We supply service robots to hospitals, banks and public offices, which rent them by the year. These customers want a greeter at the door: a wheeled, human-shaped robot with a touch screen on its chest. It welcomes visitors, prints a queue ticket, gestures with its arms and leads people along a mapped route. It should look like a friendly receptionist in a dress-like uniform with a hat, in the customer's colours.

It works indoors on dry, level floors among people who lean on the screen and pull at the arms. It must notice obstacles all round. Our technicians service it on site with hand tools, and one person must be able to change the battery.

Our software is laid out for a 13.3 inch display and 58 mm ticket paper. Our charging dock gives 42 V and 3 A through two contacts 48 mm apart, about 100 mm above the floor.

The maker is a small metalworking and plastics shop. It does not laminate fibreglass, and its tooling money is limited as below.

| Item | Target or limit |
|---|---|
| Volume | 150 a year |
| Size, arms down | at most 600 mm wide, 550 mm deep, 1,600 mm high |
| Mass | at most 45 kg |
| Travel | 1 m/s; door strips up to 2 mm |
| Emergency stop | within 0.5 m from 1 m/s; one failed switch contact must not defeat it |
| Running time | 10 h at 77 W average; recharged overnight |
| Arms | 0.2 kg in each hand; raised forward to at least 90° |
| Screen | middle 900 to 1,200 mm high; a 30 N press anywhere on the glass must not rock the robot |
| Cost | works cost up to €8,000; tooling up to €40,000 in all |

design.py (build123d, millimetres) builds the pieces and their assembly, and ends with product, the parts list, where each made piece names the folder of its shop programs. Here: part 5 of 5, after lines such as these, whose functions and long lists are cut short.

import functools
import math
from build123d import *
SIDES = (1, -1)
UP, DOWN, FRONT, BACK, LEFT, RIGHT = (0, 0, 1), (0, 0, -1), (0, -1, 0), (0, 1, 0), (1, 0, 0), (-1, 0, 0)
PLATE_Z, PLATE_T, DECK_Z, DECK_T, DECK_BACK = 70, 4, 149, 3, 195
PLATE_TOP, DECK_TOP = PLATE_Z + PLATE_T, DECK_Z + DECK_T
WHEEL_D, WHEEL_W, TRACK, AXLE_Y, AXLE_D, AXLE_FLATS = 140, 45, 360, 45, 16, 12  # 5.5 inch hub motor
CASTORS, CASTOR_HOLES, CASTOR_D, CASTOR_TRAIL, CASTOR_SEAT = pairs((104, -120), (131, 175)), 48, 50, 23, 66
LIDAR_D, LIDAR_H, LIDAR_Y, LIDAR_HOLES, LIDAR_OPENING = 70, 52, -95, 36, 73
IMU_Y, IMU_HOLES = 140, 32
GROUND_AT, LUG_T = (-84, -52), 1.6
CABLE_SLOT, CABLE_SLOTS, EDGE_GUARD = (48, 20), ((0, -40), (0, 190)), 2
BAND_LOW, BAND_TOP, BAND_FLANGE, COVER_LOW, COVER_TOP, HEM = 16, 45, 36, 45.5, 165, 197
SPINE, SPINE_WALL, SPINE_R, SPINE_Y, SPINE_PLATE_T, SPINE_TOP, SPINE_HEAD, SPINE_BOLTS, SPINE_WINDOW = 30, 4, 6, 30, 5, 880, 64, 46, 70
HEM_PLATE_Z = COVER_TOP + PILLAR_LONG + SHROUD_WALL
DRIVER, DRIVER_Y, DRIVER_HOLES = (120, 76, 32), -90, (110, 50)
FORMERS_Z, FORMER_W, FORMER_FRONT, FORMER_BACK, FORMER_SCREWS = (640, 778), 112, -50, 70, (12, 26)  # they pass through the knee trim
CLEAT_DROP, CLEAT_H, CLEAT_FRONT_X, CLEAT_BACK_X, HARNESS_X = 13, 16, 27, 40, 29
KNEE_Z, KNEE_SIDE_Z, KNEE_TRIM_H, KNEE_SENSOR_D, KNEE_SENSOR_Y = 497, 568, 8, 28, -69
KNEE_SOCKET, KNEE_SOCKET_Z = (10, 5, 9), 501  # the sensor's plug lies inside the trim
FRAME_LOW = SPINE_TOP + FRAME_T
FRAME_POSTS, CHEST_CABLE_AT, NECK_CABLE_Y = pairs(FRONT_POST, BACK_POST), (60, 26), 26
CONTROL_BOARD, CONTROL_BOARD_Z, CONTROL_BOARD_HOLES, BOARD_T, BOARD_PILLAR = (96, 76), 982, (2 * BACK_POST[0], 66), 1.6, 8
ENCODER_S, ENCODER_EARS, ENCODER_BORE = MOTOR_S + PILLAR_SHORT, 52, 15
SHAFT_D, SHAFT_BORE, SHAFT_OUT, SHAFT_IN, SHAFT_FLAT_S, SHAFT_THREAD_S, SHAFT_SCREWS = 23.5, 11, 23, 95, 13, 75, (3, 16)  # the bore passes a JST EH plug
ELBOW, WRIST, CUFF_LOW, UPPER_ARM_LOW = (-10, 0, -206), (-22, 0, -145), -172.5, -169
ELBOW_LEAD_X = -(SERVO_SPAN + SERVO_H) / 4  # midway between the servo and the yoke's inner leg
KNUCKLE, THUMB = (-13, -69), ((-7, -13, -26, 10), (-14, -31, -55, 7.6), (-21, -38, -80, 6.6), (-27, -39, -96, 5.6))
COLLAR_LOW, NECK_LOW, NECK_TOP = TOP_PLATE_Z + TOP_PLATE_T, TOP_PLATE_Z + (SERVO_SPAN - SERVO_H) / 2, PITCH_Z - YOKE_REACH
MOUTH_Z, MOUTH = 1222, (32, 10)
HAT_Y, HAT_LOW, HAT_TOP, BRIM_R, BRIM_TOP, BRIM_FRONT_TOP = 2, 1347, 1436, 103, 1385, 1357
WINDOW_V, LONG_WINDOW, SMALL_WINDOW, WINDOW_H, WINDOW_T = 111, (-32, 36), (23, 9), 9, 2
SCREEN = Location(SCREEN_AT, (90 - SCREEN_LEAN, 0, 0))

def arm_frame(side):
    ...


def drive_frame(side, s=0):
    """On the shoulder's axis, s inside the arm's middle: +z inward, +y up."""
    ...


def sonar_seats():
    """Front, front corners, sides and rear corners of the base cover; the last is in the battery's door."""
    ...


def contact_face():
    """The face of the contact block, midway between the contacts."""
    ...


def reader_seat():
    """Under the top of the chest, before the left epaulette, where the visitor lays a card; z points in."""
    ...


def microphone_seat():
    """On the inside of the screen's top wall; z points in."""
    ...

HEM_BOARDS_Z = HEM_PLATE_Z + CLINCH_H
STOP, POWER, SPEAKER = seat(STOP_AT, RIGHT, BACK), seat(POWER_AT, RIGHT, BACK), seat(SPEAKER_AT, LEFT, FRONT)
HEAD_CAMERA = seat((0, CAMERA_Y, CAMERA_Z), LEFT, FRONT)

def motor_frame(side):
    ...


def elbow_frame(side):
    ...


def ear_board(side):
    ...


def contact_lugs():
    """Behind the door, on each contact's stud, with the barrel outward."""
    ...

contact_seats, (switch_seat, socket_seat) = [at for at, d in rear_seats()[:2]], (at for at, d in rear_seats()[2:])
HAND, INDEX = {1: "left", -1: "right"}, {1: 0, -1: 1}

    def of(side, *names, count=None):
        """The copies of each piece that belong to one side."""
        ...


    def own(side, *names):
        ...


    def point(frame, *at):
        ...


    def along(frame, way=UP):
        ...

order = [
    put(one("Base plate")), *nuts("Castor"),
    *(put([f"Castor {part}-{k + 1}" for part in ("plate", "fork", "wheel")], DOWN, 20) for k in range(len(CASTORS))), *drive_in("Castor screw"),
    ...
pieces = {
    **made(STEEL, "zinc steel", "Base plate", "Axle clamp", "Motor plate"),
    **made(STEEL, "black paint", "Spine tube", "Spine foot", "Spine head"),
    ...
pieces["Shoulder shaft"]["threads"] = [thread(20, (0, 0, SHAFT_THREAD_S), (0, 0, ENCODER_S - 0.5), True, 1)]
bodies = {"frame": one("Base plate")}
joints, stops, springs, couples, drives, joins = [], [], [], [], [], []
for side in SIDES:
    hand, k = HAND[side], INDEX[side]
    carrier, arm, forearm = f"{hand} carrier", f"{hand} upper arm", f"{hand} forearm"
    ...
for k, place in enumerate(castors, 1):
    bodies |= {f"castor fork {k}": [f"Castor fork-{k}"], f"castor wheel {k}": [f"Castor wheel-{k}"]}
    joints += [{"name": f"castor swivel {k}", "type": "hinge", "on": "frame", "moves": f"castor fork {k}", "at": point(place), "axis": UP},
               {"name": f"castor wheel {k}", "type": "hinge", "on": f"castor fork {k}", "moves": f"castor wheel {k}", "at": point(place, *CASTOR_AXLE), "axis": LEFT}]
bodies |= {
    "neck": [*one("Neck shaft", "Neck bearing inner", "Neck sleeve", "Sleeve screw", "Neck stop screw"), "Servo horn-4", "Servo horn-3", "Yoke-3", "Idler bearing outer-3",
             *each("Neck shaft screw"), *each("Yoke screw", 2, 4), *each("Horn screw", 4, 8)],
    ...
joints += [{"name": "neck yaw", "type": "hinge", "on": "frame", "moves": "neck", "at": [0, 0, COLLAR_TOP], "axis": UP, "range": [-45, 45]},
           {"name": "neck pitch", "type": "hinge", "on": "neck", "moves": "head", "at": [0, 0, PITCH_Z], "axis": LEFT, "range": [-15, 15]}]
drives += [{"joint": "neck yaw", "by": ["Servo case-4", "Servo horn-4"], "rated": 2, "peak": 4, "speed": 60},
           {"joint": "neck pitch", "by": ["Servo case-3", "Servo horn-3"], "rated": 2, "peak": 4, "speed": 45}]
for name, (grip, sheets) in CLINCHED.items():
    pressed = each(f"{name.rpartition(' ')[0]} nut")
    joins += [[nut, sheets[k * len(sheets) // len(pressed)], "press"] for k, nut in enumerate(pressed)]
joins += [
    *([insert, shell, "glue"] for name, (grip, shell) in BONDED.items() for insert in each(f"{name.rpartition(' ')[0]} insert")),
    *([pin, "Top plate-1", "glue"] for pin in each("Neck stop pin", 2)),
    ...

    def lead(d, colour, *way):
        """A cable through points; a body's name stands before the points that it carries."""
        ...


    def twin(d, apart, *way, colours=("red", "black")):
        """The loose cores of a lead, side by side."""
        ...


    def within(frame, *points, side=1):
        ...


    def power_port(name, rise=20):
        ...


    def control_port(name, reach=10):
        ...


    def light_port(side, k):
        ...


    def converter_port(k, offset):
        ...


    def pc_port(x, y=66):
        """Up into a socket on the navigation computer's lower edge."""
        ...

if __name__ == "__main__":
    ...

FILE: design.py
    def up_the_spine(side, a, b):
        """Through both formers and the waist plate, a and b off the middle of their holes."""
        return [*((side * HARNESS_X + a, SPINE_Y + b, z) for z in (470, FORMERS_Z[0], FORMERS_Z[1] + 8)), (side * CHEST_CABLE_AT[0] + a, CHEST_CABLE_AT[1] + b, SPINE_TOP - 6),
                (side * CHEST_CABLE_AT[0] + a, CHEST_CABLE_AT[1] + b, FRAME_LOW + 4)]

    def through_slot(k, x, y=0):
        return [(x, CABLE_SLOTS[k][1] + y, z) for z in (COVER_TOP - 5, HEM_PLATE_Z + 4)]

    def driver_port(x, y=-62, rise=12):
        return [(x, y, HEM_BOARDS_Z + DRIVER[2] + height) for height in (0, rise)]

    def up_the_neck(a, b):
        """Through the top plate and the shaft's open back to its axis, where turning only twists the lead; it bows forward for the nod."""
        return [(a, NECK_CABLE_Y + b, 1104), (a, NECK_CABLE_Y + b - 1, 1120), (a, 15 + b / 2, 1134 + b / 2), (a, 2 + b, 1146), (a, b, 1160),
                "neck", (a, b, NECK_TOP + 1), (1.5 * a, b - 23, 1198 + b), "head"]

    def sonar_back(k, u):
        return within(Location(sonar_seats()[k]), (u, 0, -13), (u, 1, -18))

    board_top = FRAME_LOW + BOARD_PILLAR + BOARD_T
    arm_port = lambda x, y, top=0: [(x, y, board_top + top + rise) for rise in (0, 12)]

    # Supply rails
    #   37 V, 20 A fuse: battery and its protection board to the power board. Dock contacts and socket charge it at 42 V 3 A, each through its own diode, and a 5 A fuse.
    #   The three blade fuses are of the 58 V kind.
    #   37 V switched, 3 A: main switch, to the 12 V converter and, through a 0.5 A resettable fuse, to the stop circuit and the wheel driver's logic.
    #   37 V drive, 16 A peak: behind two 60 V MOSFET stages in series, to the wheel driver (10 A), the 24 V converter (3 A) and the 7.4 V converter (3 A).
    #   24 V, 5 A: to the control board's two H bridges, each limited to 2 A, for the shoulder motors.
    #   7.4 V, 12 A: to the control board, where each of the four servos (3 A at stall) has its own 3 A plug, lead and resettable fuse that holds 2 A.
    #   12 V, 10 A: both computers; from them the lidar, display, printer and the control board's logic.
    #   5 V, 1 A: the control board's regulator, for the shoulder encoders and the lights. USB feeds cameras, microphones, reader and the small sensors.
    # Inputs
    #   Hub motors' Hall sensors and encoders: wheel driver. Shoulder encoders and servo sensors: control board.
    #   Lidar, attitude sensor, eight ultrasonic pairs, knee sensor, dock receiver, wheel driver: navigation computer.
    #   The power board tells it of dock contact, cord, stop latch, and the output of each stage. Cameras, microphones, reader, power button: interaction computer.
    # Each of the stop button's two contacts turns off one stage, and either stage cuts all drives. The second stage is latched: it starts softly, and only when
    # the power button is pushed with the stop released and no cord in the socket.
    # When the latch drops, the wheel driver brakes at 1.3 m/s2 into the battery, which takes 0.4 m from 1 m/s, and then keeps the windings shorted.
    # There are no holding brakes and no fans. It is for level floors, with stairs and steps over 2 mm walled off in its map; stopped on 1 in 12 it would creep at 0.16 m/s.
    # Switched off, it is pushed freely. The servos' torque limit is set to their rated 2 N m, so that an elbow nips with less than 60 N.
    # While it stands, the wheel driver holds the two wheels with at most 2.2 N m together, and either with up to 3 N m, so that a steady push from front or back rolls it before it tips. It backs up at no more than 0.2 m/s.
    cables = [
        lead(6, "red", (0, 210, 122.5), (0, 216, 122.5), (-8, 227, 132), (-15, 218, 145), (-17, 198, 147), *through_slot(1, -17, -2), (-52, 150, 252), (-104, 92, 272),
             (-102, 4, 276), *power_port("battery", 30)[::-1]),
        lead(5, "red", *driver_port(-24, -58), (-40, -48, 276), (-66, -22, 272), *power_port("wheels", 26)[::-1]),
        lead(3, "yellow", *driver_port(-10, -58), (-24, -36, 272), (-56, 16, 266), *power_port("brake", 22)[::-1]),
        lead(3.5, "grey", *driver_port(10, -58), (16, -44, 268), (26, -10, 256), (32, 24, 232), (34, 50, 224), *pc_port(34)),
        lead(3, "grey", *power_port("signals", 20), (-140, 36, 256), (-96, 62, 240), (-70, 68, 228), *pc_port(-60)),
        lead(4, "grey", (0, LIDAR_Y, DECK_Z), (0, LIDAR_Y, 138), (3, -80, 122), (6, -56, 122), (7, -42, 140), *through_slot(0, 7), (18, -28, 223), (42, 10, 219), (46, 50, 222), *pc_port(46)),
        lead(3, "grey", (0, IMU_Y + 12, DECK_TOP + 4), (0, IMU_Y + 24, DECK_TOP + 4), (0, 179, DECK_TOP + 5), (0, 185, 168), (0, 184, HEM_PLATE_Z + 2), (0, 168, 226), (4, 84, 228), *pc_port(4)),
        *(lead(6, "black", f"{HAND[side]} carrier", *within(Pos(), (121, AXLE_Y, 70), (113, AXLE_Y - 1, 70.5), side=side), "frame",
               *within(Pos(), (105, 30, 79), (105, 0, 90), (104.5, -30, 94), (92, -54, 98), (60, -64, 106), (28, -54, 120), (17, -43, 140), *through_slot(0, 17),
                       (18, -38, 250), (30, -50, 272), *driver_port(41, -66)[::-1], side=side)) for side in SIDES),
        *(lead(3, "grey", *sonar_back(5 + k, -8 * side), (side * 218, 112, 98), (side * 228, 40, 98), *sonar_back(3 + k, 8 * side)[::-1]) for k, side in enumerate(SIDES)),
        lead(3, "grey", *sonar_back(3, -8), (216, -36, 102), (196, -80, 104), *sonar_back(1, 8)[::-1]),
        lead(3, "grey", *sonar_back(1, -8), (120, -128, 96), (60, -142, 92), *sonar_back(0, 8)[::-1]),
        lead(3, "grey", *sonar_back(4, 8), (-216, -36, 102), (-196, -80, 104), *sonar_back(2, -8)[::-1]),
        lead(3, "grey", *sonar_back(2, 8), (-120, -128, 96), (-60, -142, 92), *sonar_back(0, -8)[::-1]),
        lead(3, "grey", *sonar_back(0, 0), (-14, -140, 102), (-46, -134, 116), (-55, -104, 124), (-52, -72, 130), (-22, -56, 133), (-3, -44, 140), *through_slot(0, 0),
             (14, -22, 217), (52, 10, 215), (57, 50, 220), *pc_port(57)),
        lead(3, "grey", *sonar_back(7, -10), (10, 224, 134), (9, 210, 145), (8, 192, 147), *through_slot(1, 7, -5), (6, 166, 228), (10, 84, 228), *pc_port(10)),
        lead(3, "grey", *within(Location(contact_face()), (0, 0, -14), (0, 0, -20)), (12, 229, 104), (19, 222, 128), (14, 208, 145), (13, 191, 147), *through_slot(1, 13, -5), (8, 164, 224),
             (-6, 84, 226), *pc_port(-6)),
        *(lead(2.5, colour, *within(lug, (10, 0, 2.1), (17, 0, 2.1)), (side * 56, 243, 103), (side * 56, 234, 122), (side * 40, 228, 138), (side * 10, 210, 150), (side * 3, 197, 152), *through_slot(1, side * 2.5, 4),
               (side * 3 - 15, 172, 240), (side * 3 - 90, 118, 252), *((a + side * 2, b, c) for a, b, c in power_port("dock")[::-1]))
          for lug, colour, side in zip(contact_lugs(), ("red", "black"), SIDES)),
        lead(4, "black", *within(Location(socket_seat), (0, 0, -20), (0, 0, -24)), (-114, 200, 118), (-104, 204, 142), (-80, 203, 147), (-30, 202, 154), (-13, 197, 154), *through_slot(1, -9, 4),
             (-34, 168, 236), (-104, 116, 246), *power_port("socket", 16)[::-1]),
        lead(4, "red", *within(Location(switch_seat), (0, 4, -34), (0, 12, -34)), (114, 200, 128), (102, 204, 145), (80, 203, 147), (40, 201, 148), (22, 197, 150), *through_slot(1, 18, 3),
             (-4, 160, 246), (-72, 108, 260), *power_port("main", 24)[::-1]),
        lead(4, "red", *power_port("servos", 16), (-58, -2, 243), (0, -14, 238), (52, -36, 228), *converter_port(0, 17)[::-1]),
        lead(4, "red", *power_port("shoulders", 16), (-58, 16, 244), (0, -4, 240), (52, -12, 230), *converter_port(1, -17)[::-1]),
        lead(4, "red", *power_port("computers", 16), (-58, 34, 245), (-24, 8, 246), (22, 8, 246), (56, 38, 234), *converter_port(2, -17)[::-1]),
        lead(4, "yellow", *converter_port(2, 22), (56, 87, 220), (30, 82, 222), *pc_port(20, 70)),
        lead(4, "yellow", *converter_port(2, 12), (62, 77, 228), (60, 62, 236), (62, 34, 244), (54, 26, 290), *up_the_spine(1, 0, -4.5), (54, 12, 916), (40, 4, 918), *arm_port(30, 0)[::-1]),
        lead(4, "orange", *converter_port(1, 17), (56, 22, 238), (44, 33, 290), *up_the_spine(1, 4, 2.5), (60, 42, 902), (48, 60, 908), (30, 64, 914), (22, 64, 928), *control_port("24 V", 14)[::-1]),
        lead(5, "blue", *converter_port(0, -17), (62, -68, 238), (56, -44, 272), (36, -6, 310), (25, 28, 380), *up_the_spine(1, -3, 2.5), (44, 31, 908), (22, 42, 912), (8, 56, 928),
             *control_port("7.4 V", 12)[::-1]),
        lead(5, "grey", *pc_port(-30)[::-1], (-33, 50, 224), (-34, 32, 242), (-30, 27, 300), *up_the_spine(-1, 0, -3.5), (-54, 36, 914), (-38, 28, 930), *arm_port(-24, 20, 13)[::-1]),
        lead(4, "red", *power_port("stop", 14), (-68, 44, 242), (-52, 28, 260), *up_the_spine(-1, 0, 3.5), (-54, 30, 960), (-34, 22, 1020), (-18, 16, 1052), *within(STOP, (6, 6, -60), (5, 6, -47))),
        *twin(1.5, (0, 0, 0.9), *within(STOP, (5, -8, -47), (6, -8, -54)), (-22, 22, 1048), (-50, 24, 1047), *within(POWER, (-4, -3, -48), (-4, 0, -34))),
        lead(2.5, "grey", *((0, KNEE_SENSOR_Y + KNEE_SOCKET[2] + out, KNEE_SOCKET_Z) for out in (0, 8)), (-4, -38, 484), (-30, 0, 330), (-44, 22, 250), (-46, 46, 222), *pc_port(-46)),
        *twin(1.5, (0.9, 0, 0), *within(POWER, (4, 0, -34), (4, 0, -42)), (-72, 34, 1044), (-64, 22, 980), (-42, 6, 920), *arm_port(-32, 2)[::-1]),
        lead(3.5, "grey", *arm_port(-5, 20, 13), (-8, 36, 928), (-14, 54, 930), *control_port("link", 9)[::-1]),
        *twin(1.5, (1, 0, 0), *arm_port(14, -26), (10, -32, 930), *within(SPEAKER, (6, -8, -26), (6, -6, -18.8))),
        lead(5, "black", *arm_port(-28, -8), (-40, 2, 924), (-58, 8, 918), (-76, 10, 902), (-84, 6, 880), (-72, -4, 850), (-54, -14, 830), (-40, -14, 826)),
        lead(6, "black", *arm_port(0, -26), (0, -30, 970), (0, -52, 1000), *within(SCREEN, (0, 0, -40), (0, -4, -24), (0, -20, -12), (0, -30, -9))),
        lead(3, "black", *arm_port(-8, -26), (-8, -28, 975), (-6, -52, 1010), *within(SCREEN, (-6, 6, -38), (-6, 7, -23), (-6, 24, -14), (-6, 80, -13), (-6, WINDOW_V - 4, -13))),
        lead(3, "black", *arm_port(7, -26), (8, -28, 975), (6, -52, 1010), *within(SCREEN, (6, 6, -38), (7, 7, -23), (14, 24, -14), (20, 60, -14), (20, 96, -19)),
             *within(SCREEN * microphone_seat(), (20, -2, 2))),
        lead(3, "black", *arm_port(22, -26), (34, -24, 944), (72, -26, 986), (84, -48, 1030), (87, -52, 1080), (88, -48, 1116), *within(reader_seat(), (-8, 20, 6), (-8, 15, 3))),
        lead(3, "blue", *control_port("neck yaw"), (12, 56, 1032), (22, 34, 1032), (22, 12, 1058), (10, -28, 1070), (2, -47, 1078), (0, -47, 1094), (0, -39, 1099), (0, -31, 1099)),
        lead(3, "blue", *control_port("neck pitch"), (-24, 54, 1034), (-24, 38, 1056), (-14, 27, 1082), *up_the_neck(-2, -2),
             (-4, -25, 1236), (-4, -20, 1256), (-4, -10, 1265), (-4, 0, 1259), (-4, 0, 1249)),
        *twin(1.4, (0.8, 0, 0), *control_port("lights"), (-13, 56, 1030), (-20, 42, 1038), (-19, 32, 1062), (-10, 29, 1084), *up_the_neck(-1, 2),
              (-18, -30, 1236), (-36, -32, 1266), *light_port(-1, 0)[::-1]),
        lead(3, "black", *arm_port(26, 22, 6), (26, 24, 1000), (16, 24, 1070), *up_the_neck(2.2, -1), (7, -26, 1236), (9, -24, 1274), (4, -24, 1340),
             *within(HEAD_CAMERA, (0, -6.5, -12), (0, -6.5, -6))),
        *twin(1.2, (0.6, 0, 0.6), "head", *light_port(-1, 1), (-20, -36, 1288), (20, -36, 1288), *light_port(1, 1)[::-1]),
        *twin(1.2, (1.2, 0, 0), "head", *light_port(1, 0), (30, -36, 1256), (6, -46, 1226), (0, -52, MOUTH_Z - 0.7), (0, -57, MOUTH_Z - 0.7)),
        *(core for side in SIDES
          for core in twin(1.2, (0, 0, 0.6), "head", *light_port(side, -1), (side * 50, -20, 1284), *within(ear_board(side), (0, 0, -16), (0, 0, 0)))),
        lead(2.5, "green", *within(Pos(*GROUND_AT, PLATE_TOP), (9, 0, 2.1), (20, 0, 2.1)), (-40, -48, 88), (-12, -42, 116), *through_slot(0, -8), (-22, -28, 234), (-52, -24, 246),
             *power_port("chassis", 14)[::-1]),
    ]
    for side in SIDES:
        hand, shoulder = HAND[side], arm_frame(side)
        cables += [
            lead(3.5, "orange", *control_port(f"{hand} motor"), *within(Pos(), (62, 52, 968), (52, 20, 984), (22, -8, 1006), (7, -20, 1018), side=side),
                 *within(motor_frame(side), (0, 12, -101), (0, 4, -98.5))),
            lead(3, "grey", *control_port(f"{hand} encoder"), *within(Pos(), (60, 54, 1006), (58, 26, 1040), (66, 12, 1090), side=side),
                 *within(drive_frame(side, ENCODER_S), (0, 19, 16), (0, 18, 7))),
            # Three loose cores of 1.4 pass the 3 mm gap beside the servo on the inside of the bend: they are longest as drawn, and slacken as the elbow bends
            *twin(1.4, along(shoulder, (0, 1.7, 0)), *control_port(f"{hand} elbow"), *within(Pos(), (64, 52, 990), (56, 18, 1030), (54, 0, 1070), side=side),
                  *within(shoulder, (-112, 0, 0), side=side), f"{hand} upper arm",
                  *within(shoulder, (-SHAFT_IN, 0, 0), (-21, 0, 0), (-12, -1.5 * side, -1), (-7, -7.5 * side, -8), (-9, -8.5 * side, -30), (-18, -7 * side, -52),
                          (-22, 3.5 - 3.5 * side, -72), (-24, 13, -120), side=side),
                  *within(elbow_frame(side), *((ELBOW_LEAD_X, y, z) for y, z in ((14.5, 46), (14, 32), (3, 17), (-6, 3))), side=side),
                  f"{hand} forearm", *within(elbow_frame(side), (ELBOW_LEAD_X, -6, -24), (-20, -3, -48), (-16, -2, -63), (-4, -2, -65), (3, -1, -52), (4, 0, -38), (4, 0, -31), side=side),
                  colours=("red", "black", "yellow"))]

    product = {
        "name": "Reception robot with chest screen",
        "yearly": 150,
        "pieces": pieces,
        "bodies": bodies,
        "joins": joins,
        "joints": joints,
        "stops": stops,
        "couples": couples,
        "springs": springs,
        "drives": drives,
        "tools": [{"on": own(side, "hand")[0], "at": point(elbow_frame(side), side * (WRIST[0] + KNUCKLE[0]), 0, WRIST[2] + KNUCKLE[1]), "payload_kg": 0.2} for side in SIDES],
        "rolls": {"along": FRONT, "wheels": [*([f"{HAND[side]} wheel", *of(side, "Hub motor wheel")] for side in SIDES),
                                             *([f"castor wheel {k}", f"Castor wheel-{k}"] for k in range(1, len(CASTORS) + 1))]},
        "cables": cables,
        "order": order,
        "show": [
            {"move": {"roll": 300}, "light": True, "seconds": 1.2},
            {"move": {"neck pitch": 12, "right shoulder": 80, "right elbow": 75}, "seconds": 1.4},
            {"move": {"neck pitch": -6, "right elbow": 35}, "seconds": 0.7},
            {"move": {"neck pitch": 0, "neck yaw": 35, "right shoulder": 0, "right elbow": 0, "left shoulder": 45, "left elbow": 45}, "seconds": 1.5},
            {"move": {"neck yaw": 0, "left shoulder": 0, "left elbow": 0, "roll": 0}, "seconds": 1.2}],
        "spec": {"size": [522, 463, HAT_TOP], "grams": 40000, "volts": 37, "watts": 77, "run_hours": 10,
                 "loads": [{"on": "Display-1", "newtons": 30, "way": along(SCREEN, DOWN), "at": point(SCREEN, 120, 70, 0)}]},  # a firm press on a corner of the screen
    }
